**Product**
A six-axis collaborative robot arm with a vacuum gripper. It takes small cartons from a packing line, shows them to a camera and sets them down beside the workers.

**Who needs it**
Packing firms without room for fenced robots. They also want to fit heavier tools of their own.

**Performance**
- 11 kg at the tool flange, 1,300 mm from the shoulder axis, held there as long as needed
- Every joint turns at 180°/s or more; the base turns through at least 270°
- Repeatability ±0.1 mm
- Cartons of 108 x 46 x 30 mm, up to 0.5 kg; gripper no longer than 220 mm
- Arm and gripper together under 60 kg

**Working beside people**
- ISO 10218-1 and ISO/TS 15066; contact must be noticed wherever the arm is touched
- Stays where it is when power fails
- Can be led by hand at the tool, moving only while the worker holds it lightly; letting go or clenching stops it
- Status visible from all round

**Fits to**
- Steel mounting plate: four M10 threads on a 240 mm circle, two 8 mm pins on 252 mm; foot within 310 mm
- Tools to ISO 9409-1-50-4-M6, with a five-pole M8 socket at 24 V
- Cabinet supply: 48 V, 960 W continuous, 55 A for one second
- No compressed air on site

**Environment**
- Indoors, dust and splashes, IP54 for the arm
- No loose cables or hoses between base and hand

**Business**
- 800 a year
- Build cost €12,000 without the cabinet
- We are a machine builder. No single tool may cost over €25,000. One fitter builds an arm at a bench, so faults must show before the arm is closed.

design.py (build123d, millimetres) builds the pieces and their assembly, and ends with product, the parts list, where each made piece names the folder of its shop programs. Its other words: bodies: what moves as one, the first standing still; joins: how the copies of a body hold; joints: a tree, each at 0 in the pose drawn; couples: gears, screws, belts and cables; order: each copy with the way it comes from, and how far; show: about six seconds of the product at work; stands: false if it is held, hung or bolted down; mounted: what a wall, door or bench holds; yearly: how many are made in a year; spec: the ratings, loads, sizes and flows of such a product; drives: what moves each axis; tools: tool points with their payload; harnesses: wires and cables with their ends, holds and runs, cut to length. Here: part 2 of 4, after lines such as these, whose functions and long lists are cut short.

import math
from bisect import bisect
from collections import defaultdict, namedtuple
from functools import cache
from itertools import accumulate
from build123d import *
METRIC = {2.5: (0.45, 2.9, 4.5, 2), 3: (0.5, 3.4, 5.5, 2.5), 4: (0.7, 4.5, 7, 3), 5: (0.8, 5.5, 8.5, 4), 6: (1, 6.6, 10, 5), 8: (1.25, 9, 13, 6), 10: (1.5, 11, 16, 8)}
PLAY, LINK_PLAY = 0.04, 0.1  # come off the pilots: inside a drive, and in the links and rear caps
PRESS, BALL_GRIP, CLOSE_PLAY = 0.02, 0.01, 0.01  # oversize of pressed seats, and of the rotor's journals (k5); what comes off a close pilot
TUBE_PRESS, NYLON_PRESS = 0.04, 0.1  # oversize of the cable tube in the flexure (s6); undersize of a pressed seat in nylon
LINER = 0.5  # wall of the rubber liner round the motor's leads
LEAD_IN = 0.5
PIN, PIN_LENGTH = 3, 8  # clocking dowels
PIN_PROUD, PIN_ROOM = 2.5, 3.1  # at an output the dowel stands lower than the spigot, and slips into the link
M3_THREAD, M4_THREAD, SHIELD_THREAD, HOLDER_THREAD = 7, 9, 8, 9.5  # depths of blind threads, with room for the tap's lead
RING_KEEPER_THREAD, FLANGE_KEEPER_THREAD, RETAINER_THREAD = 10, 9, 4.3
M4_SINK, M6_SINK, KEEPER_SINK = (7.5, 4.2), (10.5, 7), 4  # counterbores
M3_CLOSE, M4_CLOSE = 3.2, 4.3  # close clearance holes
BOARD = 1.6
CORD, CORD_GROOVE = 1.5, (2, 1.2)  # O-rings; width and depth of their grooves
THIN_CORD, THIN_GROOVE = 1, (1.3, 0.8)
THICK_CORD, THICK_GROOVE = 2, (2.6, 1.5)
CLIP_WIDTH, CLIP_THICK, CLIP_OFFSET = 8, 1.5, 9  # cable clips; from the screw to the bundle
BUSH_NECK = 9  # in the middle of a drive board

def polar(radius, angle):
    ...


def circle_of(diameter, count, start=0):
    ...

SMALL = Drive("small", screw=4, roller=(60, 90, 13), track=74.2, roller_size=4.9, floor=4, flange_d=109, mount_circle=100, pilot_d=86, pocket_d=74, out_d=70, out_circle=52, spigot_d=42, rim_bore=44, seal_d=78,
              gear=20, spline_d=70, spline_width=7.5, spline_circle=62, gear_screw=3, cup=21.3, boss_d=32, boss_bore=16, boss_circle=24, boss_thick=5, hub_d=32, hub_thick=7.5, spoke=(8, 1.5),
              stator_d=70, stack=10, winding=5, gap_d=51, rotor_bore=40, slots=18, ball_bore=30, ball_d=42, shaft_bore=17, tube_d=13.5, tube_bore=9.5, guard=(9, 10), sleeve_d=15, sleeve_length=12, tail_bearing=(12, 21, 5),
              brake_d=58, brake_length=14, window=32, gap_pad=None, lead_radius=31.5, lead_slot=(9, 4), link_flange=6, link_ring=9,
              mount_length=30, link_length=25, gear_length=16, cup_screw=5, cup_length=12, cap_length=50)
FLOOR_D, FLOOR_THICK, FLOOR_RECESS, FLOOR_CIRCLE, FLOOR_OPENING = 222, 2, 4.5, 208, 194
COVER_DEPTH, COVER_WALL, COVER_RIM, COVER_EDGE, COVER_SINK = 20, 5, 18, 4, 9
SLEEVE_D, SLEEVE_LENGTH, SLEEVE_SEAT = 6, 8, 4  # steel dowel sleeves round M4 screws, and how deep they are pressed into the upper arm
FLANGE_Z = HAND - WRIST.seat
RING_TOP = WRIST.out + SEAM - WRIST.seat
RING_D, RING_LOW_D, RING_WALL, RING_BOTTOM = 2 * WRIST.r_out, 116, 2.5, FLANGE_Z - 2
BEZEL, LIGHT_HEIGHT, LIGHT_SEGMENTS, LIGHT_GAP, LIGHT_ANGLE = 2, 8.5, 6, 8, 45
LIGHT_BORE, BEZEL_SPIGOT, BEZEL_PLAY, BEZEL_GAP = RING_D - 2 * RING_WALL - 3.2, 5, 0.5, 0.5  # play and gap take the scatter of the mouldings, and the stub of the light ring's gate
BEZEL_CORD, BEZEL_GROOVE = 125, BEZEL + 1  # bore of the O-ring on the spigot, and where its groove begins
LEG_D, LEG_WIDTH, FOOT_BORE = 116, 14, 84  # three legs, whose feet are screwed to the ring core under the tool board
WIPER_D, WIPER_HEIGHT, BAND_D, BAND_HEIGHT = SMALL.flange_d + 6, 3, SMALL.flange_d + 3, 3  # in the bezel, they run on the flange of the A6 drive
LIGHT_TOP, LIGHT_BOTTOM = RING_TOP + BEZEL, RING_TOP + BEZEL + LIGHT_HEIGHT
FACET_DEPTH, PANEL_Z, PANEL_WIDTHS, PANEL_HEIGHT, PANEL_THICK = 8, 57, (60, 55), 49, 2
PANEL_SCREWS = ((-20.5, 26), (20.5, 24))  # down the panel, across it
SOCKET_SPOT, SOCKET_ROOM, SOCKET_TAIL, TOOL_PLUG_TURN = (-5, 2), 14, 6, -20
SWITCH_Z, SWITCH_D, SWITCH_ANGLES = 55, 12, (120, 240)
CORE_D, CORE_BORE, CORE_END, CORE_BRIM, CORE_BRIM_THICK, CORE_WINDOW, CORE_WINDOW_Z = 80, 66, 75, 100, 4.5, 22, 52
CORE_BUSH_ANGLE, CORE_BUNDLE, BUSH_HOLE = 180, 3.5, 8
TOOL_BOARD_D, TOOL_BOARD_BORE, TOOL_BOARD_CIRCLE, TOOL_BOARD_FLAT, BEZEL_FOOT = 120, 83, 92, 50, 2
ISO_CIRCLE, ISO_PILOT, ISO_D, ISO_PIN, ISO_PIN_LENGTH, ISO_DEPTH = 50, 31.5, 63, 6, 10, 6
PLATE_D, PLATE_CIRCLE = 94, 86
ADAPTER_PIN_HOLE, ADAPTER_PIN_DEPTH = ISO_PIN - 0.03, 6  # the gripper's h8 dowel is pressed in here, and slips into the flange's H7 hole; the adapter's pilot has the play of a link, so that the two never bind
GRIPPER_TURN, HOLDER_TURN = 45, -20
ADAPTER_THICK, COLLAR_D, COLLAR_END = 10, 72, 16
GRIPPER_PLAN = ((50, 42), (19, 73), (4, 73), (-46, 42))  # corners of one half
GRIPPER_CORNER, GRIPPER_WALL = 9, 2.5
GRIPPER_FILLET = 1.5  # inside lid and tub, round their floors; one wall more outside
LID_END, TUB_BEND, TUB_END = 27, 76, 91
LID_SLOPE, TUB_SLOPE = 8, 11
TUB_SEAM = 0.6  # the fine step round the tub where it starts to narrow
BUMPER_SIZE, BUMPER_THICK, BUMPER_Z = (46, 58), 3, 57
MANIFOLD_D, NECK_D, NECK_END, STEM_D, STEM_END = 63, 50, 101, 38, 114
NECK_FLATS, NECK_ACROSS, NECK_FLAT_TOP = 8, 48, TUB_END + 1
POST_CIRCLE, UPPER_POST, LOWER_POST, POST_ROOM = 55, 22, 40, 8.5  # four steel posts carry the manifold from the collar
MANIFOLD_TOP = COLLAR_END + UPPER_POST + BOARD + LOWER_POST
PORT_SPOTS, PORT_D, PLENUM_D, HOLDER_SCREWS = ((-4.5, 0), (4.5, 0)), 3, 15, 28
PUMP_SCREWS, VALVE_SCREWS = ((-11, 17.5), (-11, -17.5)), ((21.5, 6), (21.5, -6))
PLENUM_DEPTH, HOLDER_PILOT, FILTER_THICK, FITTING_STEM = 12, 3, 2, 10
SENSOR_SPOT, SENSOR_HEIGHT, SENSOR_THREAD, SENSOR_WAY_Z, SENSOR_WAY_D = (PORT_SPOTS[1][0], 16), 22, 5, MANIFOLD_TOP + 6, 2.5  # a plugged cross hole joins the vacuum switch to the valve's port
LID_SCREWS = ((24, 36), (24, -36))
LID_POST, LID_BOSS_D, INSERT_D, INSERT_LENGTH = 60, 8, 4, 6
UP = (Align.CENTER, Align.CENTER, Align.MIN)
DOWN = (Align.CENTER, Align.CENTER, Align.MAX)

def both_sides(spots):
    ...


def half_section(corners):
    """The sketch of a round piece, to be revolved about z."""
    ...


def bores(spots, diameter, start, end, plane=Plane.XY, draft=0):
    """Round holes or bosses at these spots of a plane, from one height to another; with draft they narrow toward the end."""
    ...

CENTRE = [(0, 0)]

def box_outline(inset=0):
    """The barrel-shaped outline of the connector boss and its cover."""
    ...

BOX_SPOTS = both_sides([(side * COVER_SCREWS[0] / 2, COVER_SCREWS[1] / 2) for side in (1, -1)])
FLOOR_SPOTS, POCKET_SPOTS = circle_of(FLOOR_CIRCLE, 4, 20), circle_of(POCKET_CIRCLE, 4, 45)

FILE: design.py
def output_flange_profile(s):
    bore, pilot, spigot = s.spigot_d - 6, s.roller_bore - PLAY, s.spigot_d - PLAY
    return [(bore, s.split, LEAD_IN), (pilot, s.split, LEAD_IN), (pilot, s.land), (s.out_d, s.land, 1), (s.out_d, s.face, LEAD_IN), (spigot, s.face), (spigot, s.face + s.OUT_SPIGOT, LEAD_IN), (bore, s.face + s.OUT_SPIGOT, 1)]


def make_output_flange(s):
    with BuildPart() as flange:
        revolve(half_section(output_flange_profile(s)), Axis.Z)
        with Locations((0, 0, s.face)):
            with Locations(s.out_spots):
                Hole(METRIC[s.screw][1] / 2)
            with Locations(s.flange_keepers):
                CounterBoreHole(METRIC[3][1] / 2, 3, KEEPER_SINK)
            with Locations(s.out_pin):
                Hole(PIN / 2, PIN_LENGTH - PIN_PROUD)
    return flange.part


def flexure_profile(s):
    seat, spigot, nose = s.roller_bore + PRESS, s.boss_bore - CLOSE_PLAY, s.boss - s.CUP_SPIGOT
    return [(s.tube_d, nose), (spigot, nose, 0.3), (spigot, s.boss), (s.out_d - 2, s.boss, LEAD_IN), (s.out_d - 2, s.floor), (seat, s.floor), (seat, s.split, LEAD_IN), (s.rim_bore, s.split, LEAD_IN),
            (s.rim_bore, s.hub_top), (s.tube_d, s.hub_top, LEAD_IN)]


def flexure_windows(s, spoke):
    """Middle radius, width and half angle of the four slots that leave the spokes."""
    radius, width = (s.groove_d + s.hub_d) / 4, (s.groove_d - s.hub_d) / 2 - 0.2
    return radius, width, 45 - math.degrees(math.asin((spoke + width) / 2 / radius))


def flexure_slots(s, spoke):
    radius, width, half = flexure_windows(s, spoke)
    with BuildSketch(mode=Mode.PRIVATE) as slots:
        for turn in range(45, 360, 90):
            SlotArc(Edge.make_circle(radius, start_angle=turn - half, end_angle=turn + half), width)
    return slots.sketch


def flexure_groove(s, web):
    """It parts hub and rim under the spokes; its mouth takes the hub seal."""
    ledge, floor = s.boss + s.HUB_SEAL, s.hub_top - web
    return [(s.hub_d - 2 * LEAD_IN, s.boss), (s.rim_bore + 2 * LEAD_IN, s.boss), (s.rim_bore, s.boss + LEAD_IN), (s.rim_bore, ledge), (s.groove_d, ledge), (s.groove_d, floor), (s.hub_d, floor), (s.hub_d, s.boss + LEAD_IN)]


def make_torque_flexure(s, spoke, web):
    """Of quenched and tempered bar. Only four thin shear webs join hub and rim: at rated torque their gauges see 400 to 500 microstrain (0.8 to 1 mV/V), and at peak torque their roots 440 MPa."""
    with BuildPart() as flexure:
        revolve(half_section(flexure_profile(s)), Axis.Z)
        revolve(half_section(flexure_groove(s, web)), Axis.Z, mode=Mode.SUBTRACT)
        extrude(Pos(Z=s.hub_top) * flexure_slots(s, spoke), web, dir=(0, 0, -1), mode=Mode.SUBTRACT)
        add(bores(s.cup_spots, s.cup_screw, s.boss, s.hub_top), mode=Mode.SUBTRACT)
        add(bores(s.out_spots, s.screw, s.split, s.split - s.rim_thread), mode=Mode.SUBTRACT)
        add(bores(s.flange_keepers, 3, s.split, s.split - FLANGE_KEEPER_THREAD), mode=Mode.SUBTRACT)
    return flexure.part


def cable_tube_profile(s):
    seat, shank, sleeve, stub, shoulder = s.tube_d + TUBE_PRESS, s.tube_d - 0.4, s.stub_d + PRESS, s.stub_d - CLOSE_PLAY, s.sleeve_back + s.sleeve_length
    return [(s.tube_bore, s.code_face), (stub, s.code_face, 0.3), (stub, s.sleeve_back), (sleeve, s.sleeve_back + 1), (sleeve, shoulder), (shank, shoulder), (shank, s.boss - 1), (seat, s.boss), (seat, s.hub_top),
            (s.tube_d + 4, s.hub_top), (s.tube_d + 4, s.tube_head, LEAD_IN), (s.guard[1], s.tube_head, LEAD_IN), (s.guard[1], s.tube_head - s.GUARD_SEAT), (s.tube_bore, s.tube_head - s.GUARD_SEAT - 1)]


def make_cable_tube(s):
    with BuildPart() as tube:
        revolve(half_section(cable_tube_profile(s)), Axis.Z)
    return tube.part


def motor_housing_profile(s):
    front, hub, recess, groove = s.case_front, s.front_ball - s.STOP, s.ball_d + 16, s.spline_d + 2 * THIN_GROOVE[0]
    face = [(recess, s.ball_mouth), (recess, front), (s.spline_d, front)] if s.flanged else [(s.spline_d, s.ball_mouth)]
    neck = [(s.brim_d, s.relief, 0.3), (s.spline_d + 1, s.relief), (s.spline_d + 1, front - s.WALL - 1, LEAD_IN), (s.case_d, front - s.WALL - 1)] if s.flanged else []
    return [(s.ball_d, s.ball_mouth, 0.3), *face, (s.spline_d, s.joint - THIN_GROOVE[1]), (groove, s.joint - THIN_GROOVE[1]), (groove, s.joint), (s.brim_d, s.joint, 0.3), *neck, (s.case_d, s.case_back, 0.3),
            (s.stator_d + 0.05, s.case_back, LEAD_IN), (s.stator_d + 0.05, s.stack_front), (s.stator_d - 3, s.stack_front), (s.stator_d - 3, hub), (s.ball_d - 4, hub), (s.ball_d - 4, s.front_ball), (s.ball_d, s.front_ball)]


def pilot_cord(s):
    """Middle diameter of the O-ring on the gear housing's pilot."""
    return s.pilot_d - 2.5 + CORD


def gear_pocket(s):
    """Diameter and floor of the pockets over the heads of the circular spline's screws."""
    return METRIC[s.gear_screw][2] + 0.5, s.spline_back - s.gear_screw - 0.5


def make_motor_housing(s):
    pocket, floor = gear_pocket(s)
    with BuildPart() as housing:
        revolve(half_section(motor_housing_profile(s)), Axis.Z)
        with BuildSketch(Plane.XY.offset(s.case_front - s.WALL)):  # room for the windings round the bearing's hub
            Circle((s.stator_d - 3) / 2)
            Circle(s.ball_hub_d / 2, mode=Mode.SUBTRACT)
        extrude(amount=-s.winding, mode=Mode.SUBTRACT)
        add(bores(s.gear_spots, pocket, s.case_front, floor), mode=Mode.SUBTRACT)
        add(bores(s.retainer_spots, 3, s.relief, s.relief - RETAINER_THREAD), mode=Mode.SUBTRACT)
        add(bores(s.motor_spots, M3_CLOSE, s.joint, s.case_back), mode=Mode.SUBTRACT)
        add(bores(s.shield_spots + s.cap_spots * s.flanged, 3, s.case_back, s.case_back + SHIELD_THREAD), mode=Mode.SUBTRACT)
    return housing.part


def bearing_retainer_outline(s):
    with BuildSketch(mode=Mode.PRIVATE) as outline:
        Circle(s.ball_d / 2 + 7)
        Circle(s.ball_d / 2 - 2, mode=Mode.SUBTRACT)
    return outline.sketch


def make_bearing_retainer(s):
    with BuildPart() as plate:
        extrude(bearing_retainer_outline(s), s.RETAINER)
        with Locations([(x, y, s.RETAINER) for x, y in s.retainer_spots]):
            CounterSinkHole(M3_CLOSE / 2, 3.36, counter_sink_angle=90)
    return plate.part


def rotor_shaft_profile(s):
    journal, cam, shoulder, seat, rear = s.ball_bore + BALL_GRIP, s.ball_bore - CLOSE_PLAY, s.ball_bore + 3.5, s.rotor_bore - 0.03, s.rear_ball + s.BALL_WIDTH
    return [(s.shaft_bore, s.shaft_front, LEAD_IN), (cam, s.shaft_front, LEAD_IN), (cam, s.relief), (journal, s.relief - 0.4), (journal, s.front_ball), (shoulder, s.front_ball), (shoulder, s.stack_front + 2),
            (s.rotor_bore + 3, s.stack_front + 2), (s.rotor_bore + 3, s.stack_front), (seat, s.stack_front), (seat, s.stack_back, LEAD_IN), (shoulder, s.stack_back), (shoulder, rear), (journal, rear), (journal, s.rear_ball - 0.5),
            (s.tail_d - PLAY, s.rear_ball - 1.5), (s.tail_d - PLAY, s.shaft_end, LEAD_IN), (s.tail_bore, s.shaft_end, LEAD_IN), (s.tail_bore, s.bore_seal + 4), (s.shaft_bore, s.bore_seal + 4)]


def make_rotor_shaft(s):
    with BuildPart() as shaft:
        revolve(half_section(rotor_shaft_profile(s)), Axis.Z)
        with BuildSketch(Plane.XY.offset(s.shaft_end)):  # two flats drive the brake disc, and seat the code ring's set screw
            with PolarLocations(s.tail_d / 2 - 1, 2):
                Rectangle(4, s.tail_d, align=(Align.MIN, Align.CENTER))
        extrude(amount=s.shield_back - 1 - s.shaft_end, mode=Mode.SUBTRACT)
        add(bores(s.cam_spots, 3, s.shaft_front, s.shaft_front - M3_THREAD), mode=Mode.SUBTRACT)
    return shaft.part


def end_shield_profile(s):
    inner, stop, pilot = s.case_back + s.SPIGOT, s.shield_back + s.STOP, s.stator_d - LINK_PLAY
    return [(s.ball_bore + 4, s.shield_back), (pilot, s.shield_back), (pilot, s.cap_seat), (s.case_d, s.cap_seat, 0.3), (s.case_d, s.case_back), (s.stator_d, s.case_back), (s.stator_d, inner, LEAD_IN),
            (s.ball_d, inner, LEAD_IN), (s.ball_d, stop), (s.ball_bore + 4, stop)]


def make_end_shield(s):
    with BuildPart() as shield:
        revolve(half_section(end_shield_profile(s)), Axis.Z)
        with BuildSketch(Plane.XY.offset(s.shield_back)):
            with Locations(s.shield_spots + s.cap_spots):
                Circle(M3_CLOSE / 2)
            with Locations(s.brake_spots):
                Circle(3 / 2)
            with Locations((s.lead_radius, 0)):  # the motor's leads
                SlotOverall(*(size + 2 * LINER for size in s.lead_slot), rotation=90)
        extrude(amount=10, mode=Mode.SUBTRACT)
    return shield.part


def rear_cap_profile(s):
    inside, web, bore, floor = s.cap_d - 2 * s.CAP_WALL, s.shield_back - 0.3, s.tail_d + 11, s.cap_back + s.CAP_FLOOR
    return [(s.stator_d, s.cap_seat, LEAD_IN), (s.case_d, s.cap_seat, 0.3), (s.case_d, s.cap_brim, 0.3), (s.cap_d, s.cap_brim), (s.cap_d, s.cap_back, LEAD_IN), (s.reader_d, s.cap_back), (s.reader_d, s.reader_seat),
            (bore, s.reader_seat), (bore, floor), (inside, floor), (inside, web), (s.stator_d, web)]


def cap_window(s):
    """The leads of motor and brake pass here."""
    with BuildSketch(mode=Mode.PRIVATE) as window:
        with Locations(((s.stator_d + 1 - s.CAP_WINDOW) / 2, 0)):
            SlotOverall(s.window, s.CAP_WINDOW, rotation=90)
    return window.sketch


def make_rear_cap(s):
    with BuildPart() as cap:
        revolve(half_section(rear_cap_profile(s)), Axis.Z)
        extrude(Pos(Z=s.shield_back) * cap_window(s), s.cap_back - s.shield_back, mode=Mode.SUBTRACT)
        add(bores(s.shield_spots, s.CAP_NOTCH, s.cap_seat, s.shield_back - 0.3), mode=Mode.SUBTRACT)  # over the heads of the shield's screws
        add(bores(s.cap_spots, M3_CLOSE, s.cap_seat, s.cap_brim) + bores(s.post_spots, 3, s.cap_seat, s.cap_brim), mode=Mode.SUBTRACT)
        add(bores(s.reader_spots, 2.5, s.cap_back, s.cap_back + s.CAP_FLOOR), mode=Mode.SUBTRACT)
    return cap.part


def drive_board_outline(s):
    with BuildSketch(mode=Mode.PRIVATE) as outline:
        Circle(s.board_d / 2)
        Circle(BUSH_NECK / 2, mode=Mode.SUBTRACT)
        with Locations((s.lead_radius - 3, 0)):  # the leads come up here
            RectangleRounded(30, s.lead_slot[0] + 10, 2, align=(Align.MIN, Align.CENTER), mode=Mode.SUBTRACT)
    return outline.sketch


def turned_over(spots):
    return [(x, -y) for x, y in spots]


def make_drive_board(s):
    with BuildPart() as board:
        extrude(drive_board_outline(s), BOARD)
        with Locations(turned_over(s.post_spots)):
            Hole(M3_CLOSE / 2)
    return board.part


# ---- Bought pieces of a drive cartridge, in its frame

def round_piece(corners):
    with BuildPart() as piece:
        revolve(half_section(corners), Axis.Z)
    return piece.part


def plain_ring(bore, outer, low, high):
    return round_piece([(bore, low), (outer, low), (outer, high), (bore, high)])


def make_shim(bore, outer, thick):
    return plain_ring(bore, outer, 0, thick)


def make_circular_spline(s):
    with BuildPart() as ring:  # its fine teeth and those of the cup are drawn smooth
        revolve(half_section([(s.pitch_d + 0.2, s.spline_back), (s.spline_d - 0.02, s.spline_back, 0.7), (s.spline_d - 0.02, s.spline_front, 0.7), (s.pitch_d + 0.2, s.spline_front)]), Axis.Z)
        add(bores(s.gear_spots, METRIC[s.gear_screw][1], s.spline_back, s.spline_front), mode=Mode.SUBTRACT)
    return ring.part


def make_flexspline(s):
    teeth, wall, mouth, floor = s.pitch_d - 0.4, 0.01 * s.pitch_d, s.spline_back + 0.6, s.boss - s.boss_thick
    with BuildPart() as cup:
        revolve(half_section([(s.boss_bore, s.boss), (s.boss_d, s.boss), (s.boss_d, s.boss - 1.5), (teeth - wall, s.boss - 1.5, 2), (teeth - wall, s.spline_front + 1), (teeth, s.spline_front), (teeth, mouth),
                              (teeth - 3 * wall, mouth), (teeth - 3 * wall, s.boss - 1.5 - wall, 1.6), (s.boss_d, s.boss - 1.5 - wall), (s.boss_d, floor), (s.boss_bore, floor)]), Axis.Z)
        add(bores(s.cup_spots, METRIC[s.cup_screw][1], floor, s.boss), mode=Mode.SUBTRACT)
    return cup.part


def make_wave_generator(s):
    race, balls, low, high, web = 0.97 * s.pitch_d - 0.8, 0.82 * s.pitch_d, s.spline_back + 0.6, s.spline_front - 0.2, s.cam_back + s.CAM_WEB
    ball, hub = 0.07 * s.pitch_d, s.relief
    with BuildPart() as cam:  # its ellipse of a few tenths isn't drawn
        revolve(half_section([(s.shaft_bore, s.cam_back), (s.ball_bore, s.cam_back), (s.ball_bore, hub), (s.ball_bore + 3.5, hub), (s.ball_bore + 3.5, low), (race, low), (race, high, LEAD_IN),
                              (balls + ball, high), (balls + ball, high - ball), (balls - ball, high - ball), (balls - ball, high), (0.68 * s.pitch_d, high), (0.68 * s.pitch_d, web), (s.shaft_bore, web)]), Axis.Z)
        add(bores(s.cam_spots, METRIC[3][1], s.cam_back, web), mode=Mode.SUBTRACT)
    return cam.part


def make_roller_outer_ring(s):
    middle, ridge, edge, seam = s.roller_width / 2, 0.707 * s.roller_size, 0.05 * s.roller_width, 0.02 * s.roller_width
    return round_piece([(s.track + 0.5, 0), (s.roller_d, 0, edge), (s.roller_d, middle - seam), (s.roller_d - 0.8, middle - seam), (s.roller_d - 0.8, middle + seam), (s.roller_d, middle + seam),
                        (s.roller_d, s.roller_width, edge), (s.track + 0.5, s.roller_width), (s.track + 0.5, middle + ridge), (s.track + 0.5 + 2 * ridge, middle), (s.track + 0.5, middle - ridge)])


def make_roller_inner_ring(s):  # the row of crossed rollers is the ridge on this ring
    middle, ridge, edge = s.roller_width / 2, 0.707 * s.roller_size, 0.05 * s.roller_width
    return round_piece([(s.roller_bore, 0, edge), (s.track - 0.5, 0), (s.track - 0.5, middle - ridge), (s.track, middle - ridge), (s.track + 2 * ridge, middle), (s.track, middle + ridge),
                        (s.track - 0.5, middle + ridge), (s.track - 0.5, s.roller_width), (s.roller_bore, s.roller_width, edge)])


def make_ball_outer_ring(bore, outer, width):
    track, ball = (bore + outer) / 2, (outer - bore) / 4
    return round_piece([(track + 0.4, 0), (outer, 0, 0.4), (outer, width, 0.4), (track + 0.4, width), (track + 0.4, (width + ball - 0.3) / 2), (track + ball + 0.1, width / 2), (track + 0.4, (width - ball + 0.3) / 2)])


def make_ball_inner_ring(bore, outer, width):  # the row of balls is the ridge on this ring
    track, ball = (bore + outer) / 2, (outer - bore) / 4
    return round_piece([(bore, 0, 0.4), (track - 0.4, 0), (track - 0.4, (width - ball - 0.4) / 2), (track + ball, width / 2), (track - 0.4, (width + ball + 0.4) / 2), (track - 0.4, width), (bore, width, 0.4)])


def make_seal_sleeve(s):
    return round_piece([(s.stub_d, 0), (s.sleeve_d - 1.5, 0), (s.sleeve_d, 2), (s.sleeve_d, s.sleeve_length, 0.3), (s.stub_d, s.sleeve_length)])


def make_wave_spring(s):  # drawn as the room that it fills when pressed
    return plain_ring(s.ball_d - 5, s.ball_d - 1, 0, s.WAVE)


def make_stator_stack(s):
    with BuildPart() as stack:
        with BuildSketch(Plane.XY.offset(s.stack_back)):
            Circle(s.stator_d / 2)
            Circle(s.gap_d / 2, mode=Mode.SUBTRACT)
            with PolarLocations(s.gap_d / 2 + 1.5, s.slots):
                Rectangle((s.stator_d - s.gap_d) / 2 - 5, 5, align=(Align.MIN, Align.CENTER), mode=Mode.SUBTRACT)
        extrude(amount=s.stack)
        chamfer(stack.edges().filter_by(GeomType.CIRCLE).group_by(SortBy.RADIUS)[-1], 0.4)
    return stack.part


def make_stator_windings(s):
    with BuildPart() as windings:
        with BuildSketch(Plane.XY.offset(s.stack_back)):
            with PolarLocations(s.gap_d / 2 + 1.5, s.slots):
                Rectangle((s.stator_d - s.gap_d) / 2 - 5, 5, align=(Align.MIN, Align.CENTER))
        extrude(amount=s.stack)
        for foot, head in ((s.stack_back, s.stack_back - s.winding), (s.stack_front, s.stack_front + s.winding)):
            revolve(half_section([(s.gap_d + 1, foot), (s.stator_d - 5, foot), (s.stator_d - 5, head, 0.5), (s.gap_d + 1, head, 1.5)]), Axis.Z)
    return windings.part


def make_magnet_ring(s):
    return round_piece([(s.rotor_bore, s.stack_back), (s.gap_d - 1.2, s.stack_back), (s.gap_d - 1.2, s.stack_front), (s.rotor_bore, s.stack_front, LEAD_IN)])


def make_brake_coil(s):
    """Coil body with its springs, three sleeves and the counter plate."""
    with BuildPart() as coil:
        add(bores(CENTRE, s.brake_d, s.shield_back, s.shield_back - 1.5))
        add(bores(CENTRE, s.brake_d, s.shield_back - 6.2, s.brake_back))
        add(bores(s.brake_spots, 5, s.shield_back, s.brake_back))
        add(bores(CENTRE, s.tail_d + 6, s.shield_back, s.brake_back) + bores(s.brake_spots, METRIC[3][1], s.shield_back, s.brake_back), mode=Mode.SUBTRACT)
    return coil.part


def make_brake_armature(s):
    with BuildPart() as plate:
        with BuildSketch(Plane.XY.offset(s.shield_back - 6)):
            Circle(s.brake_d / 2)
            Circle(s.tail_d / 2 + 3, mode=Mode.SUBTRACT)
            with Locations(s.brake_spots):
                Circle(2.55, mode=Mode.SUBTRACT)
        extrude(amount=2)
    return plate.part


def make_brake_disc(s):
    with BuildPart() as disc:
        with BuildSketch(mode=Mode.PRIVATE) as bore:
            Circle(s.tail_d / 2)
            Rectangle(s.tail_d - 2 + PLAY, s.brake_d, mode=Mode.INTERSECT)
        with BuildSketch(Plane.XY.offset(s.shield_back - 4)):
            Circle(s.brake_circle / 2 - 3.2)
            add(bore.sketch, mode=Mode.SUBTRACT)
        extrude(amount=2.5)
    return disc.part


def set_screw_planes(s):
    """Where the set screws of motor ring and output ring bear, from their seats."""
    return [Plane((radius, 0, z), (0, 0, 1), (1, 0, 0)) for radius, z in ((s.tail_d / 2 - 1, 1.75), ((s.stub_d - CLOSE_PLAY) / 2, -2.25))]


def make_motor_code_ring(s):
    """It seats on a shim on the shaft's end."""
    with BuildPart() as ring:
        revolve(half_section([(s.tail_d, s.RING_HEIGHT - 0.5), (s.tail_d + 9, s.RING_HEIGHT - 0.5), (s.tail_d + 9, -s.RING_HEIGHT), (s.tail_d - 3, -s.RING_HEIGHT), (s.tail_d - 3, 0), (s.tail_d, 0)]), Axis.Z)
        add(bores(CENTRE, 2.5, -1, 10, set_screw_planes(s)[0]), mode=Mode.SUBTRACT)
    return ring.part


def make_output_code_ring(s):
    """Its hub seats on a shim on the inner ring of the tube's bearing."""
    with BuildPart() as ring:
        revolve(half_section([(s.stub_d, 0), (s.stub_d + 3, 0), (s.stub_d + 3, -0.5), (s.tail_d - 5, -0.5), (s.tail_d - 5, -s.RING_HEIGHT), (s.stub_d, -s.RING_HEIGHT)]), Axis.Z)
        add(bores(CENTRE, 2.5, -1, 10, set_screw_planes(s)[1]), mode=Mode.SUBTRACT)
    return ring.part


def make_encoder_reader(s):
    """Two opposed heads read the output's ring, so that its run-out cancels; a third reads the motor's."""
    track = (s.stub_d + s.tail_d - 4) / 4
    with BuildPart() as reader:
        add(plain_ring(s.tube_bore + 1, s.reader_d - PLAY, s.cap_back, s.reader_seat))
        with Locations([(0, y, s.reader_seat) for y in (track, -track, s.tail_d / 2 + 2)]):
            Box(6, 4, s.READER_HEAD, align=UP)
        with Locations((s.tail_d / 2 - 2, 0, s.cap_back)):  # its lead leaves here
            Box(4, 7, 2.5, align=DOWN)
        add(bores(s.reader_spots, METRIC[2.5][1], s.cap_back, s.reader_seat), mode=Mode.SUBTRACT)
    return reader.part


def make_gap_pad(s):  # drawn as pressed
    length, width, radius = s.gap_pad
    with BuildPart() as pad:
        with Locations((0, -radius, s.board)):
            Box(length, width, s.PAD, align=UP)
    return pad.part


def make_gauge_board(s):
    """The converters ride on the hub; each of the four foil tabs holds a pair of shear gauges, and is cemented on the bare steel of a spoke."""
    with BuildPart() as board:
        add(plain_ring(s.tube_d + 5, s.hub_d - 1, s.hub_top, s.hub_top + 1))
        with Locations((0, 0, s.hub_top)):
            with PolarLocations((s.hub_d + s.rim_bore) / 4 - 1, 4):
                Box((s.rim_bore - s.hub_d) / 2, s.GAUGE_TAB, 0.3, align=UP)
            with PolarLocations(s.gauge_radius, 2, 90):
                Box(4, 4, 2, align=UP)
    return board.part


def lip_seal(shaft, outer, low, height):
    return round_piece([(shaft + 2, low), (outer, low, LEAD_IN), (outer, low + height, LEAD_IN), (shaft + 1.6, low + height), (shaft + 1.6, low + 2.4), (shaft - 0.1, low + 1.6)])


def make_output_seal(s):
    return lip_seal(s.out_d, s.seal_d, s.top + 2, 5)


def make_bore_seal(s):
    return lip_seal(s.sleeve_d, s.tail_bore, 0, 4)


def make_hub_seal(s):
    return lip_seal(s.hub_d, s.rim_bore, s.boss, s.HUB_SEAL)


def make_o_ring(middle, cord=CORD):
    with BuildPart() as ring:
        Torus(middle / 2, cord / 2)
    return ring.part


def make_cable_bush(bore):
    return round_piece([(bore, -1.5, 0.5), (BUSH_NECK + 1.2, -1.5, 0.6), (BUSH_NECK + 1.2, 0), (BUSH_NECK, 0), (BUSH_NECK, BOARD), (BUSH_NECK + 3, BOARD), (BUSH_NECK + 3, BOARD + 3, 1), (bore, BOARD + 3, 0.5)])


def make_mouth_guard(s):
    """The twisting bundle slides on its rounded lip, and not on the tube's edge."""
    bore, seat, foot, brim = s.guard[0], s.guard[1] + TUBE_PRESS, s.tube_head - s.GUARD_SEAT + 0.5, s.tube_head + s.GUARD_BRIM
    with BuildPart() as guard:
        revolve(half_section([(bore, foot), (seat, foot, 0.2), (seat, s.tube_head), (s.tube_d + 2, s.tube_head), (s.tube_d + 2, brim), (bore, brim)]), Axis.Z)
        fillet(guard.edges().filter_by(GeomType.CIRCLE).group_by(Axis.Z)[-1].sort_by(SortBy.RADIUS)[0], s.GUARD_BRIM)
    return guard.part


def make_lead_liner(s):
    with BuildPart() as liner:
        with BuildSketch(Plane.XY.offset(s.shield_back)):
            with Locations((s.lead_radius, 0)):
                SlotOverall(*(size + 2 * LINER for size in s.lead_slot), rotation=90)
                SlotOverall(*s.lead_slot, rotation=90, mode=Mode.SUBTRACT)
        extrude(amount=s.case_back + s.SPIGOT - s.shield_back)
    return liner.part


def make_cable_clip(bundle):
    """The bundle runs along x, CLIP_OFFSET beside the screw."""
    height = bundle / 2 + CLIP_THICK
    with BuildPart() as clip:
        with BuildSketch(Plane.YZ):
            with Locations((-4, 0)):
                Rectangle(CLIP_OFFSET + 4, 2 * CLIP_THICK, align=Align.MIN)
            with Locations((CLIP_OFFSET, height + 0.5)):
                Circle(height)
                Circle(bundle / 2, mode=Mode.SUBTRACT)
        extrude(amount=CLIP_WIDTH / 2, both=True)
        Hole(METRIC[3][1] / 2)
    return clip.part


# ---- Fasteners

def make_screw(d, length):
    """ISO 4762."""
    _, _, head, key = METRIC[d]
    with BuildPart() as screw:
        revolve(half_section([(0, -length), (d, -length, 0.12 * d), (d, 0), (head, 0), (head, d, 0.1 * d), (0, d)]), Axis.Z)
        with BuildSketch(Plane.XY.offset(d)):
            RegularPolygon(key / 2, 6, major_radius=False)
        extrude(amount=-0.55 * d, mode=Mode.SUBTRACT)
    return screw.part


def make_sunk_screw(d, length):
    """ISO 10642."""
    with BuildPart() as screw:
        revolve(half_section([(0, -length), (d, -length, 0.1 * d), (d, -0.62 * d), (2.24 * d, 0), (0, 0)]), Axis.Z)
        with BuildSketch():
            RegularPolygon((d + 1) / 4, 6, major_radius=False)
        extrude(amount=-0.44 * d, mode=Mode.SUBTRACT)
    return screw.part

def make_button_screw(d, length):
    """ISO 7380."""
    with BuildPart() as screw:
        revolve(half_section([(0, -length), (d, -length, 0.12 * d), (d, 0), (1.9 * d, 0), (1.9 * d, 0.1 * d), (1.5 * d, 0.35 * d), (0.9 * d, 0.55 * d), (0, 0.55 * d)]), Axis.Z)
        with BuildSketch(Plane.XY.offset(0.55 * d)):
            RegularPolygon((d + 1) / 4, 6, major_radius=False)
        extrude(amount=-0.33 * d, mode=Mode.SUBTRACT)
    return screw.part


def make_set_screw(d, length):
    """ISO 4026."""
    with BuildPart() as screw:
        revolve(half_section([(0, -length), (d, -length, 0.12 * d), (d, 0), (0, 0)]), Axis.Z)
        with BuildSketch():
            RegularPolygon(d / 4, 6, major_radius=False)
        extrude(amount=-0.78 * d, mode=Mode.SUBTRACT)
    return screw.part


def make_nut(d, flats, height):
    """ISO 4032."""
    with BuildPart() as nut:
        revolve(half_section([(d, 0), (1.16 * flats, 0, 0.1 * d), (1.16 * flats, height, 0.1 * d), (d, height)]), Axis.Z)
        with BuildSketch():
            RegularPolygon(flats / 2, 6, major_radius=False)
        extrude(amount=height, mode=Mode.INTERSECT)
    return nut.part


def make_dowel(d, length):
    return round_piece([(0, 0), (d, 0, 0.3), (d, length, 0.3), (0, length)])


def make_dowel_sleeve():
    return round_piece([(M4_CLOSE, 0), (SLEEVE_D + CLOSE_PLAY, 0, 0.3), (SLEEVE_D + CLOSE_PLAY, SLEEVE_LENGTH, 0.3), (M4_CLOSE, SLEEVE_LENGTH)])


STUD, STUD_THREAD, STUD_NECK = 6, 8, 0.75  # of a standoff
POST_FLATS = {3: 5.5, 4: 7}


def make_standoff(d, length):
    corners, neck = 1.18 * POST_FLATS[d], 0.78 * d
    with BuildPart() as post:
        revolve(half_section([(0, -STUD), (d, -STUD, 0.3), (d, -STUD_NECK), (neck, -STUD_NECK), (neck, 0), (corners, 0, 0.44), (corners, length, 0.44), (d, length), (d, length - STUD_THREAD), (0, length - STUD_THREAD)]), Axis.Z)
        with BuildSketch(Plane.XY.offset(-STUD)):
            RegularPolygon(POST_FLATS[d] / 2, 6, major_radius=False, rotation=30)
        extrude(amount=length + STUD, mode=Mode.INTERSECT)
    return post.part


# ---- Floor plate and connectors of the base; the cover's frame looks out of the base

INLET_SPOT, INLET_CUTOUT, INLET_CORNER, INLET_SCREWS = (16, 24), (28, 58), 5.5, (30, 72)
ROUND_SOCKET_SPOTS = ((-33, 34), (-31, -42), (-7, -44))  # fieldbus, safety, service
INLET_SPOTS = [(x * INLET_SCREWS[0] / 2, y * INLET_SCREWS[1] / 2) for x in (1, -1) for y in (1, -1)]
INLET_HEIGHT, HOOD_WIDTH, HOOD_HEIGHT, GLAND_DIP, GLAND_END = 13, 42, 52, 68, 58
GLAND_PLANE = Plane((0, -6, INLET_HEIGHT + 32), (1, 0, 0), Vector(0, 0, 1).rotate(Axis.X, GLAND_DIP))
HOOD_RIBS, HOOD_RIB, HOOD_RIB_CENTRE = (24, 30), (1.5, 0.8), 22  # radii of the arcs on its cheeks; their width and height
M12_PLUG_END = 50
SERVICE_FLANGE, SERVICE_CORNER, SERVICE_THICK = (26, 40), 7, 3
SERVICE_SCREWS = both_sides([(0, 16)])


def make_floor_plate():
    with BuildPart() as plate:
        Cylinder(FLOOR_D / 2, FLOOR_THICK, align=UP)
        with Locations(FLOOR_SPOTS):
            Hole(METRIC[4][1] / 2)
    return plate.part


def make_connector_cover():
    with BuildPart() as cover:
        extrude(box_outline(), COVER_DEPTH, dir=(0, 0, 1))
        fillet(cover.edges().group_by(Axis.Z)[-1], COVER_EDGE)
        extrude(box_outline(COVER_RIM), COVER_DEPTH - COVER_WALL, dir=(0, 0, 1), mode=Mode.SUBTRACT)
        with Locations([(x, y, COVER_DEPTH) for x, y in BOX_SPOTS]):
            CounterBoreHole(METRIC[4][1] / 2, M4_SINK[0] / 2, COVER_SINK)
        with BuildSketch(Plane.XY.offset(COVER_DEPTH)):
            with Locations(INLET_SPOT):
                RectangleRounded(*INLET_CUTOUT, INLET_CORNER)
                with Locations(INLET_SPOTS):
                    Circle(3 / 2)
            with Locations(ROUND_SOCKET_SPOTS):
                Circle(16 / 2)
            with Locations(ROUND_SOCKET_SPOTS[2]):
                with Locations(SERVICE_SCREWS):
                    Circle(3 / 2)
        extrude(amount=-COVER_WALL - 1.5, mode=Mode.SUBTRACT)
    return cover.part


def inlet_catch():
    """The two barbs that the hood's latches hook under."""
    half = [(INLET_CUTOUT[1] / 2 + 0.2, INLET_HEIGHT), (INLET_CUTOUT[1] / 2 - 0.5, INLET_HEIGHT + 4)]
    return Solid.extrude(Face(Wire.make_polygon([(-6, y, z) for y, z in half] + [(-6, -y, z) for y, z in half[::-1]])), (12, 0, 0))


def make_power_inlet():
    with BuildPart() as inlet:
        with BuildSketch():
            RectangleRounded(42, 80, 5)
        extrude(amount=3)
        with BuildSketch(Plane.XY.offset(-12)):
            RectangleRounded(INLET_CUTOUT[0] - 1, INLET_CUTOUT[1] - 1, INLET_CORNER)
        extrude(amount=INLET_HEIGHT + 24)
        add(inlet_catch())
        with Locations(INLET_SPOTS):
            Hole(METRIC[3][1] / 2)
    return inlet.part


def make_power_plug():
    with BuildPart() as hood:
        with BuildSketch(Plane.YZ) as side:
            with Locations((0, INLET_HEIGHT - 6)):
                Rectangle(78, HOOD_HEIGHT + 6, align=(Align.CENTER, Align.MIN))
            fillet(side.vertices().group_by(Axis.Y)[-1], 32)
        extrude(amount=HOOD_WIDTH / 2, both=True)
        fillet([e for e in hood.edges() if abs(e.center().X) > 20 and e.center().Z > INLET_HEIGHT], 7)
        add(GLAND_PLANE * round_piece([(0, 0), (30, 0), (30, 40), (24, 40), (24, 44), (29, 44), (29, GLAND_END, 3), (0, GLAND_END)]))
        with BuildSketch(Plane.YZ.shift_origin((0, 0, HOOD_RIB_CENTRE))):
            for radius in HOOD_RIBS:
                SlotArc(Edge.make_circle(radius, start_angle=0, end_angle=180), HOOD_RIB[0])
        extrude(amount=HOOD_WIDTH / 2 + HOOD_RIB[1], both=True)
        with Locations((0, 0, INLET_HEIGHT + 2)):  # the two release buttons
            Box(20, 86, 10)
        with BuildSketch():
            RectangleRounded(INLET_CUTOUT[0] - 1, INLET_CUTOUT[1] - 1, INLET_CORNER)
        extrude(amount=INLET_HEIGHT + 12, mode=Mode.SUBTRACT)
        add(inlet_catch(), mode=Mode.SUBTRACT)
    return hood.part


def make_round_socket():
    """M12 to IEC 61076-2-101, with an M16 x 1.5 thread behind."""
    with BuildPart() as socket:
        with BuildSketch():
            RegularPolygon(9, 6, major_radius=False)
        extrude(amount=4)
        Cylinder(16 / 2, 9, align=DOWN)
        Cylinder(12 / 2, 14, align=UP)
    return socket.part


def make_service_socket():
    """M12 to IEC 61076-2-101, on an eight-sided flange."""
    with BuildPart() as socket:
        with BuildSketch() as flange:
            Rectangle(*SERVICE_FLANGE)
            chamfer(flange.vertices(), SERVICE_CORNER)
            with Locations(SERVICE_SCREWS):
                Circle(METRIC[3][1] / 2, mode=Mode.SUBTRACT)
        extrude(amount=SERVICE_THICK)
        revolve(half_section([(0, -9), (15.5, -9), (15.5, 0), (20, 0), (20, 4, LEAD_IN), (12, 4), (12, 14), (0, 14)]), Axis.Z)
    return socket.part


def make_round_plug():
    return round_piece([(12, 5), (16, 5, 0.5), (16, 18, 0.5), (14, 18), (14, 38), (9, M12_PLUG_END), (0, M12_PLUG_END), (0, 14), (12, 14)])


# ---- Guiding ring

RING_SLOPE = math.degrees(math.atan((RING_D - RING_LOW_D) / 2 / (RING_BOTTOM - LIGHT_BOTTOM)))
CORE_SPOTS = circle_of((CORE_D + CORE_BORE) / 2, 6, 30)
LEG_ANGLES = (60, 180, 300)
TOOL_BOARD_SPOTS = [polar(TOOL_BOARD_CIRCLE / 2, angle) for angle in LEG_ANGLES]
TOOL_BOARD_Z = SMALL.face + CORE_BRIM_THICK + BEZEL_FOOT
LEG_ROOT, LEG_END = WIPER_HEIGHT + BAND_HEIGHT + 1.5, TOOL_BOARD_Z - RING_TOP
PLATE_SPOTS = circle_of(PLATE_CIRCLE, 6)
ISO_SPOTS, ISO_PIN_SPOT = circle_of(ISO_CIRCLE, 4, 45), [(ISO_CIRCLE / 2, 0)]


def ring_side(z, angle=0, inset=0):
    """The plane that touches the guiding ring's cone at that height; its x runs down the cone."""
    radius = RING_D / 2 - (z - LIGHT_BOTTOM) * math.tan(math.radians(RING_SLOPE)) - inset
    return Plane(Rot(0, 0, angle) * Plane((radius, 0, z), Vector(0, 0, 1).rotate(Axis.Y, -RING_SLOPE), Vector(1, 0, 0).rotate(Axis.Y, -RING_SLOPE)).location)


FACET = ring_side(PANEL_Z, 0, FACET_DEPTH)


def facet_cut(wall=0):
    """The flat under the socket panel."""
    return FACET * Pos(-PANEL_HEIGHT / 2 - 1 - wall, 0, -wall) * Box(100, 100, 30, align=(Align.MIN, Align.CENTER, Align.MIN), mode=Mode.PRIVATE)


def guiding_ring_form():
    floor, inside = RING_BOTTOM - RING_WALL, RING_D - 2 * RING_WALL
    with BuildPart() as skin:
        revolve(half_section([(0, LIGHT_BOTTOM), (RING_D, LIGHT_BOTTOM), (RING_LOW_D, RING_BOTTOM), (0, RING_BOTTOM)]), Axis.Z)
        fillet(skin.edges().group_by(Axis.Z)[-1], 3.5)
        add(facet_cut(), mode=Mode.SUBTRACT)
    with BuildPart() as room:
        revolve(half_section([(0, LIGHT_BOTTOM), (inside, LIGHT_BOTTOM), (RING_LOW_D - 2 * RING_WALL + 0.8, floor, 1), (ISO_D + 1, floor), (ISO_D + 0.8, RING_BOTTOM), (0, RING_BOTTOM)]), Axis.Z)
        add(facet_cut(RING_WALL), mode=Mode.SUBTRACT)
        for side in (1, -1):  # ribs for the panel's screws
            with BuildSketch(FACET):
                (x0, y0), (x1, y1) = PANEL_SCREWS
                Polygon((x0 - 3.5, side * (y0 - 2.6)), (x1 + 9, side * (y1 - 3)), (x1 + 9, side * (y0 + 3.2)), (x0 - 3.5, side * (y0 + 2.6)), align=None)
            extrude(amount=6.5, dir=-FACET.z_dir, mode=Mode.SUBTRACT)
    with BuildPart() as posts:
        with BuildSketch(Plane.XY.offset(LIGHT_BOTTOM)):
            with PolarLocations((RING_D - RING_WALL) / 2 - 0.05, LIGHT_SEGMENTS, LIGHT_ANGLE):
                Rectangle(RING_WALL - 0.2, LIGHT_GAP - 0.2)
        extrude(amount=-LIGHT_HEIGHT, taper=1)
    return skin.part, room.part, posts.part


def make_guiding_ring():
    skin, room, posts = guiding_ring_form()
    with BuildPart() as ring:
        add(skin)
        add(room, mode=Mode.SUBTRACT)
        add(posts)
        add(bores(both_sides(PANEL_SCREWS), 2.5, 1, -7.5, FACET) + bores([SOCKET_SPOT], SOCKET_ROOM, 1, -4, FACET), mode=Mode.SUBTRACT)
        for angle in SWITCH_ANGLES:
            add(bores(CENTRE, SWITCH_D, 1, -5, ring_side(SWITCH_Z, angle)), mode=Mode.SUBTRACT)
        with Locations([(x, y, RING_BOTTOM) for x, y in PLATE_SPOTS]):
            Hole(METRIC[3][1] / 2, RING_WALL + 1)
    return ring.part


def make_light_ring():
    band = RING_D - 2 * RING_WALL - 0.2
    with BuildPart() as ring:
        revolve(half_section([(LIGHT_BORE, LIGHT_TOP, LEAD_IN), (RING_D, LIGHT_TOP), (RING_D - 0.3, LIGHT_BOTTOM), (LIGHT_BORE + 0.3, LIGHT_BOTTOM)]), Axis.Z)
        with BuildSketch(Plane.XY.offset(LIGHT_BOTTOM)):
            with PolarLocations(band / 2, LIGHT_SEGMENTS, LIGHT_ANGLE):
                Rectangle(6, LIGHT_GAP, align=(Align.MIN, Align.CENTER))
        extrude(amount=-LIGHT_HEIGHT, taper=1, mode=Mode.SUBTRACT)
    return ring.part


def light_bezel_profile():
    band, spigot, brim, step, foot = WIPER_HEIGHT + BAND_HEIGHT, LIGHT_BORE - BEZEL_PLAY, BEZEL - BEZEL_GAP, BEZEL + BEZEL_SPIGOT, LEG_END - BEZEL_FOOT
    root, flank = LIGHT_BORE - 2 * THICK_GROOVE[1], BEZEL_GROOVE + THICK_GROOVE[0]
    return [(WIPER_D, 0, 0.3), (RING_D, 0), (RING_D, brim), (spigot, brim), (spigot, BEZEL_GROOVE), (root, BEZEL_GROOVE), (root, flank), (spigot, flank), (spigot, step, LEAD_IN), (LEG_D, step), (LEG_D, LEG_END),
            (FOOT_BORE, LEG_END), (FOOT_BORE, foot), (BAND_D - 2, foot), (BAND_D - 2, band), (BAND_D, band), (BAND_D, WIPER_HEIGHT), (WIPER_D, WIPER_HEIGHT)]


def make_light_bezel():
    """Its feet take the wiper's drag, and keep it a seam's width from the wrist."""
    with BuildPart() as bezel:
        revolve(half_section(light_bezel_profile()), Axis.Z)
        with BuildSketch(Plane.XY.offset(LEG_ROOT)):
            Circle(RING_D / 2)
            with Locations([Rot(0, 0, angle) for angle in LEG_ANGLES]):
                Rectangle(RING_D, LEG_WIDTH, align=(Align.MIN, Align.CENTER), mode=Mode.SUBTRACT)
        extrude(amount=LEG_END - LEG_ROOT, mode=Mode.SUBTRACT)
        add(bores(TOOL_BOARD_SPOTS, METRIC[3][1], LEG_END, LEG_END - BEZEL_FOOT), mode=Mode.SUBTRACT)
    return bezel.part


def make_guide_band():
    return plain_ring(SMALL.flange_d + 0.2, BAND_D, WIPER_HEIGHT, WIPER_HEIGHT + BAND_HEIGHT)


def make_ring_wiper():
    return lip_seal(SMALL.flange_d, WIPER_D, 0, WIPER_HEIGHT)


def make_socket_panel():
    with BuildPart() as panel:
        with BuildSketch() as flat:
            half = [(-PANEL_HEIGHT / 2, PANEL_WIDTHS[0] / 2), (PANEL_HEIGHT / 2, PANEL_WIDTHS[1] / 2)]
            Polygon(*turned_over(half), *half[::-1], align=None)
            fillet(flat.vertices(), 3)
            with Locations(both_sides(PANEL_SCREWS)):
                Circle(METRIC[2.5][1] / 2, mode=Mode.SUBTRACT)
            with Locations(SOCKET_SPOT):
                Circle(8.2 / 2, mode=Mode.SUBTRACT)
        extrude(amount=PANEL_THICK)
    return panel.part


def make_tool_socket():
    """M8 to IEC 61076-2-104; its collar lies behind the panel."""
    return round_piece([(0, -SOCKET_TAIL), (8, -SOCKET_TAIL), (8, -3), (12, -3), (12, 0), (8, 0), (8, 11), (0, 11)])


def make_socket_nut():
    with BuildPart() as nut:
        with BuildSketch():
            RegularPolygon(5.5, 6, major_radius=False)
            Circle(4, mode=Mode.SUBTRACT)
        extrude(amount=2)
    return nut.part


TOOL_PLUG_BEND, TOOL_PLUG_TAIL = 19, 16


def make_tool_plug():
    with BuildPart() as plug:
        revolve(half_section([(8, 5), (11, 5), (11, 13), (10, 13), (10, TOOL_PLUG_BEND + 5, 2), (0, TOOL_PLUG_BEND + 5), (0, 11), (8, 11)]), Axis.Z)
        add(bores([(0, TOOL_PLUG_BEND)], 8, 0, TOOL_PLUG_TAIL, Plane.YZ, draft=4))
    return plug.part


def make_enabling_switch():
    return round_piece([(0, -13), (SWITCH_D - 1, -13), (SWITCH_D - 1, -6), (SWITCH_D + 0.8, -3), (SWITCH_D - 0.1, -3), (SWITCH_D - 0.1, 0), (17, 0), (17, 1.2, 0.5), (13, 1.2), (13, 2.5, 0.8), (0, 2.5)])


def ring_core_profile():
    floor, brim = SMALL.face + SMALL.link_flange, SMALL.face + CORE_BRIM_THICK
    return [(SMALL.spigot_d, SMALL.face, LEAD_IN), (CORE_BRIM, SMALL.face, LEAD_IN), (CORE_BRIM, brim, LEAD_IN), (CORE_D, brim), (CORE_D, CORE_END, LEAD_IN), (CORE_BORE, CORE_END, LEAD_IN), (CORE_BORE, floor), (SMALL.spigot_d, floor, 1)]


CORE_BUSH_PLANE = Plane((*polar(CORE_D / 2, CORE_BUSH_ANGLE), CORE_WINDOW_Z + 6), (0, 0, 1), (*polar(1, CORE_BUSH_ANGLE), 0))


def core_windows():
    return [Plane((0, 0, CORE_WINDOW_Z), (0, 0, 1), (*polar(1, angle), 0)) for angle in (0, *SWITCH_ANGLES)]


def make_ring_core():
    with BuildPart() as core:
        revolve(half_section(ring_core_profile()), Axis.Z)
        for spots, d in ((SMALL.out_spots, METRIC[4][1]), (SMALL.out_pin, PIN_ROOM), (TOOL_BOARD_SPOTS, 3)):
            add(bores(spots, d, SMALL.face, SMALL.face + SMALL.link_flange), mode=Mode.SUBTRACT)
        add(bores(CORE_SPOTS, 4, CORE_END, CORE_END - M4_THREAD), mode=Mode.SUBTRACT)
        for window in core_windows():
            add(bores(CENTRE, CORE_WINDOW, 20, CORE_D, window), mode=Mode.SUBTRACT)
        add(bores(CENTRE, BUSH_HOLE, 0, -10, CORE_BUSH_PLANE), mode=Mode.SUBTRACT)
    return core.part


def wall_bush(bore, wall):
    """A clamping bush that snaps into a wall whose outer face is z = 0."""
    return round_piece([(bore, 2, 0.5), (BUSH_HOLE + 3, 2, 0.8), (BUSH_HOLE + 3, 0), (BUSH_HOLE, 0), (BUSH_HOLE, -wall), (BUSH_HOLE + 1.4, -wall), (BUSH_HOLE - 1, -wall - 2), (bore, -wall - 2, 0.5)])


def make_core_bush():
    return wall_bush(CORE_BUNDLE, (CORE_D - CORE_BORE) / 2 + 0.3)


def tool_flange_profile():
    plate, pilot = RING_BOTTOM - RING_WALL, CORE_BORE - PLAY
    return [(0, CORE_END - 2), (pilot, CORE_END - 2, LEAD_IN), (pilot, CORE_END), (PLATE_D, CORE_END, LEAD_IN), (PLATE_D, plate, LEAD_IN), (ISO_D - 0.02, plate), (ISO_D - 0.02, FLANGE_Z, LEAD_IN), (0, FLANGE_Z)]


def make_tool_flange():
    with BuildPart() as flange:
        revolve(half_section(tool_flange_profile()), Axis.Z)
        revolve(half_section([(0, FLANGE_Z), (ISO_PILOT + 2 * LEAD_IN, FLANGE_Z), (ISO_PILOT, FLANGE_Z - LEAD_IN), (ISO_PILOT, FLANGE_Z - ISO_DEPTH), (0, FLANGE_Z - ISO_DEPTH)]), Axis.Z, mode=Mode.SUBTRACT)
        add(bores(ISO_SPOTS, 6, FLANGE_Z, CORE_END - 3) + bores(ISO_PIN_SPOT, ISO_PIN, FLANGE_Z, FLANGE_Z - ISO_DEPTH), mode=Mode.SUBTRACT)
        with Locations((0, 0, RING_BOTTOM - RING_WALL)):
            with Locations(CORE_SPOTS):
                CounterBoreHole(METRIC[4][1] / 2, M4_SINK[0] / 2, M4_SINK[1])
            with Locations(PLATE_SPOTS):
                Hole(3 / 2)
    return flange.part


def tool_board_outline():
    with BuildSketch(mode=Mode.PRIVATE) as outline:
        Circle(TOOL_BOARD_D / 2)
        Circle(TOOL_BOARD_BORE / 2, mode=Mode.SUBTRACT)
        with Locations((TOOL_BOARD_FLAT, 0)):
            Rectangle(20, TOOL_BOARD_D, align=(Align.MIN, Align.CENTER), mode=Mode.SUBTRACT)
    return outline.sketch


def make_tool_board():
    with BuildPart() as board:
        extrude(tool_board_outline(), BOARD)
        with Locations(TOOL_BOARD_SPOTS):
            Hole(M3_CLOSE / 2)
    return board.part


# ---- Vacuum gripper

POST_SPOTS = circle_of(POST_CIRCLE, 4, 45)
COLLAR_ANGLES, COLLAR_SCREW_Z = (-25, 65, 155, 245), 5.5
TUB_SPOTS = circle_of(56.5, 2, 90)
HOLDER_SPOTS = circle_of(HOLDER_SCREWS, 2, HOLDER_TURN)
GRIPPER_BOARD_Z = MANIFOLD_TOP - LOWER_POST
LID_FLOOR = COLLAR_END + GRIPPER_WALL
LID_BOSS_TOP = LID_FLOOR + LID_POST
SENSOR_WAY = Plane((SENSOR_SPOT[0], MANIFOLD_D / 2, SENSOR_WAY_Z), (0, 0, 1), (0, 1, 0))
LEAD_Z, LEAD_D = 35, 4
VENT_SPOTS = ((4, -50), (4, -43))  # the pump breathes out here


def collar_planes(turn=0):
    return [Plane((0, 0, COLLAR_SCREW_Z), (0, 0, 1), (*polar(1, angle + turn), 0)) for angle in COLLAR_ANGLES]


def tool_adapter_profile():
    return [(20, -3, LEAD_IN), (ISO_PILOT - LINK_PLAY, -3, LEAD_IN), (ISO_PILOT - LINK_PLAY, 0), (ISO_D - PLAY, 0, LEAD_IN), (ISO_D - PLAY, ADAPTER_THICK, 1), (20, ADAPTER_THICK, LEAD_IN)]


def make_tool_adapter():
    """In the frame of the tool flange."""
    with BuildPart() as adapter:
        revolve(half_section(tool_adapter_profile()), Axis.Z)
        with Locations([(x, y, ADAPTER_THICK) for x, y in ISO_SPOTS]):
            CounterBoreHole(METRIC[6][1] / 2, M6_SINK[0] / 2, M6_SINK[1])
        add(bores(ISO_PIN_SPOT, ADAPTER_PIN_HOLE, 0, ADAPTER_PIN_DEPTH), mode=Mode.SUBTRACT)
        for plane in collar_planes(GRIPPER_TURN):
            add(bores(CENTRE, 4, ISO_D / 2, ISO_D / 2 - M4_THREAD, plane), mode=Mode.SUBTRACT)
    return adapter.part


def gripper_collar_profile():
    return [(30, ADAPTER_THICK), (ISO_D, ADAPTER_THICK), (ISO_D, 0.5, LEAD_IN), (COLLAR_D, 0.5, 0.3), (COLLAR_D, COLLAR_END, LEAD_IN), (30, COLLAR_END)]


def make_gripper_collar():
    with BuildPart() as collar:
        revolve(half_section(gripper_collar_profile()), Axis.Z)
        with Locations([Location((x, y, ADAPTER_THICK), (180, 0, 0)) for x, y in POST_SPOTS]):
            CounterBoreHole(METRIC[4][1] / 2, M4_SINK[0] / 2, M4_SINK[1])
        with Locations([plane.offset(COLLAR_D / 2) for plane in collar_planes()]):
            CounterSinkHole(METRIC[4][1] / 2, 4.48, 6, 90)
    return collar.part


def gripper_outline(z, inset):
    with BuildSketch(Plane.XY.offset(z), mode=Mode.PRIVATE) as plan:
        Polygon(*GRIPPER_PLAN, *turned_over(GRIPPER_PLAN)[::-1], align=None)
        offset(amount=-inset - 0.01, kind=Kind.INTERSECTION)
        fillet(plan.vertices(), GRIPPER_CORNER - inset / 2)
    return plan.sketch.face()


def gripper_body(levels, floor, radius):
    """Lofted through the levels, and rounded at the first (floor = 0) or the last (-1)."""
    solid = Solid.make_loft([gripper_outline(*level).outer_wire() for level in levels], ruled=True)
    return solid.fillet(radius, solid.faces().sort_by(Axis.Z)[floor].edges())


def gripper_lid_form():
    holes = bores(POST_SPOTS, POST_ROOM, LID_FLOOR + 1, COLLAR_END) + bores(LID_SCREWS, METRIC[3][1], LID_FLOOR + 1, COLLAR_END)
    return (gripper_body([(COLLAR_END, LID_SLOPE), (LID_END - 3, 0.1), (LID_END, 0)], 0, GRIPPER_FILLET + GRIPPER_WALL),
            gripper_body([(LID_FLOOR, LID_SLOPE + 1), (LID_END - 2, GRIPPER_WALL + 0.1), (LID_END, GRIPPER_WALL)], 0, GRIPPER_FILLET).fuse(*holes))


def tub_skin(proud=0):
    seam = [] if proud else [(TUB_BEND + TUB_SEAM / 2, 0.9 + TUB_SEAM)]
    return gripper_body([(z, inset - proud) for z, inset in ((LID_END, 0), (TUB_BEND, 0.9), *seam, (TUB_END - 5, 4.5), (TUB_END, TUB_SLOPE))], -1, GRIPPER_FILLET + GRIPPER_WALL)


def gripper_tub_form():
    floor = TUB_END - GRIPPER_WALL
    holes = bores(CENTRE, NECK_D + 0.4, floor - 1, TUB_END, draft=1) + bores(TUB_SPOTS + list(VENT_SPOTS), METRIC[3][1], floor - 1, TUB_END)
    bosses = bores(LID_SCREWS, LID_BOSS_D, LID_BOSS_TOP, TUB_END, draft=-1)
    holes += bores(LID_SCREWS, INSERT_D, LID_BOSS_TOP - 1, floor)
    return (tub_skin(),
            gripper_body([(LID_END, GRIPPER_WALL), (TUB_BEND - 0.5, GRIPPER_WALL + 0.9), (TUB_END - 6.5, 6.6), (floor, TUB_SLOPE + 0.8)], -1, GRIPPER_FILLET).cut(*bosses).fuse(*holes))


def hollowed(skin, *rooms):
    with BuildPart() as shell:
        add(skin)
        for room in rooms:
            add(room, mode=Mode.SUBTRACT)
    return shell.part


def make_gripper_lid():
    return hollowed(*gripper_lid_form())


def make_gripper_tub():
    return hollowed(*gripper_tub_form(), bores(CENTRE, BUSH_HOLE, 1, -5, LEAD_PLANE))


def tub_face(corner, side, z):
    """The middle of the tub's face that follows this corner of its plan."""
    (x0, y0), (x1, y1) = GRIPPER_PLAN[corner:corner + 2]
    out = Vector(y1 - y0, side * (x0 - x1)).normalized()
    return Plane(((x0 + x1) / 2, side * (y0 + y1) / 2, z), (-out.Y, out.X, 0), out)


LEAD_PLANE = tub_face(2, 1, LEAD_Z).offset(-0.1)


def bumper_form():
    """The pad, solid to the back, and the tub that it lies on."""
    flat = tub_face(0, 1, BUMPER_Z).location.inverse()
    with BuildPart() as pad:
        with BuildSketch(Plane.XY.offset(-10)):
            RectangleRounded(*BUMPER_SIZE, 8)
        extrude(amount=11 + BUMPER_THICK, taper=2)
        add(flat * tub_skin(BUMPER_THICK), mode=Mode.INTERSECT)
    return pad.part, flat * tub_skin()


def make_bumper():
    return hollowed(*bumper_form())


def manifold_profile():
    floor = TUB_END - GRIPPER_WALL
    return [(0, MANIFOLD_TOP), (MANIFOLD_D, MANIFOLD_TOP, LEAD_IN), (MANIFOLD_D, floor, LEAD_IN), (NECK_D, floor), (NECK_D, NECK_END, 1.5), (STEM_D, NECK_END), (STEM_D, STEM_END, LEAD_IN), (0, STEM_END)]


def neck_outline():
    with BuildSketch(mode=Mode.PRIVATE) as outline:
        RegularPolygon(NECK_ACROSS / 2, NECK_FLATS, major_radius=False)
    return outline.sketch


def make_manifold():
    with BuildPart() as manifold:
        revolve(half_section(manifold_profile()), Axis.Z)
        with BuildSketch(Plane.XY.offset(NECK_FLAT_TOP)):
            Circle(MANIFOLD_D / 2)
            add(neck_outline(), mode=Mode.SUBTRACT)
        extrude(amount=NECK_END - NECK_FLAT_TOP, mode=Mode.SUBTRACT)
        for d, depth in ((PLENUM_D - 2, PLENUM_DEPTH), (PLENUM_D, HOLDER_PILOT + FILTER_THICK), (PLENUM_D + 2 * THICK_GROOVE[0], THICK_GROOVE[1])):
            add(bores(CENTRE, d, STEM_END, STEM_END - depth), mode=Mode.SUBTRACT)
        add(bores(PORT_SPOTS, PORT_D, MANIFOLD_TOP, STEM_END), mode=Mode.SUBTRACT)
        add(bores([*PUMP_SCREWS, *VALVE_SCREWS], 3, MANIFOLD_TOP, MANIFOLD_TOP + M3_THREAD) + bores(TUB_SPOTS, 3, MANIFOLD_TOP, TUB_END) + bores(POST_SPOTS, 4, MANIFOLD_TOP, TUB_END), mode=Mode.SUBTRACT)
        add(bores(HOLDER_SPOTS, 4, STEM_END, STEM_END - HOLDER_THREAD), mode=Mode.SUBTRACT)
        add(bores([SENSOR_SPOT], 5, MANIFOLD_TOP, MANIFOLD_TOP + SENSOR_THREAD) + bores([SENSOR_SPOT], 5 - METRIC[5][0], MANIFOLD_TOP, SENSOR_WAY_Z + 0.3), mode=Mode.SUBTRACT)
        add(bores(CENTRE, SENSOR_WAY_D, 0, -MANIFOLD_D / 2, SENSOR_WAY) + bores(CENTRE, 3, 0, -SENSOR_THREAD, SENSOR_WAY), mode=Mode.SUBTRACT)
    return manifold.part


def make_vacuum_switch():
    return round_piece([(0, SENSOR_HEIGHT), (9, SENSOR_HEIGHT, 0.5), (9, 0), (5, 0), (5, -4, 0.4), (1.5, -4), (1.5, 2), (0, 2)])


def make_air_filter():
    with BuildPart() as disc:  # its wire gauze is left out of its rim
        Cylinder(PLENUM_D / 2 - 0.05, FILTER_THICK, align=DOWN)
        Hole(PLENUM_D / 2 - 2)
    return disc.part


def make_vacuum_pump():
    with BuildPart() as pump:
        with Locations((-14, 0, MANIFOLD_TOP)):
            Box(27, 28, 18, align=DOWN)
            Cylinder(12, 35, align=DOWN)
        with Locations((PUMP_SCREWS[0][0], 0, MANIFOLD_TOP)):
            Box(8, 43, 3, align=DOWN)
        add(bores(PUMP_SCREWS, METRIC[3][1], MANIFOLD_TOP, MANIFOLD_TOP - 3) + bores(PORT_SPOTS[:1], PORT_D, MANIFOLD_TOP, MANIFOLD_TOP - 8), mode=Mode.SUBTRACT)
    return pump.part


def make_release_valve():
    with BuildPart() as valve:
        with Locations((8.5, 0, MANIFOLD_TOP)):
            Box(16, 15, 30, align=DOWN)
        with Locations((20, 0, MANIFOLD_TOP)):
            Box(10, 20, 3, align=DOWN)
        add(bores(VALVE_SCREWS, METRIC[3][1], MANIFOLD_TOP, MANIFOLD_TOP - 3) + bores(PORT_SPOTS[1:], PORT_D, MANIFOLD_TOP, MANIFOLD_TOP - 8), mode=Mode.SUBTRACT)
    return valve.part


def gripper_board_outline():
    with BuildSketch(mode=Mode.PRIVATE) as outline:
        RectangleRounded(56, 62, 4)
    return outline.sketch
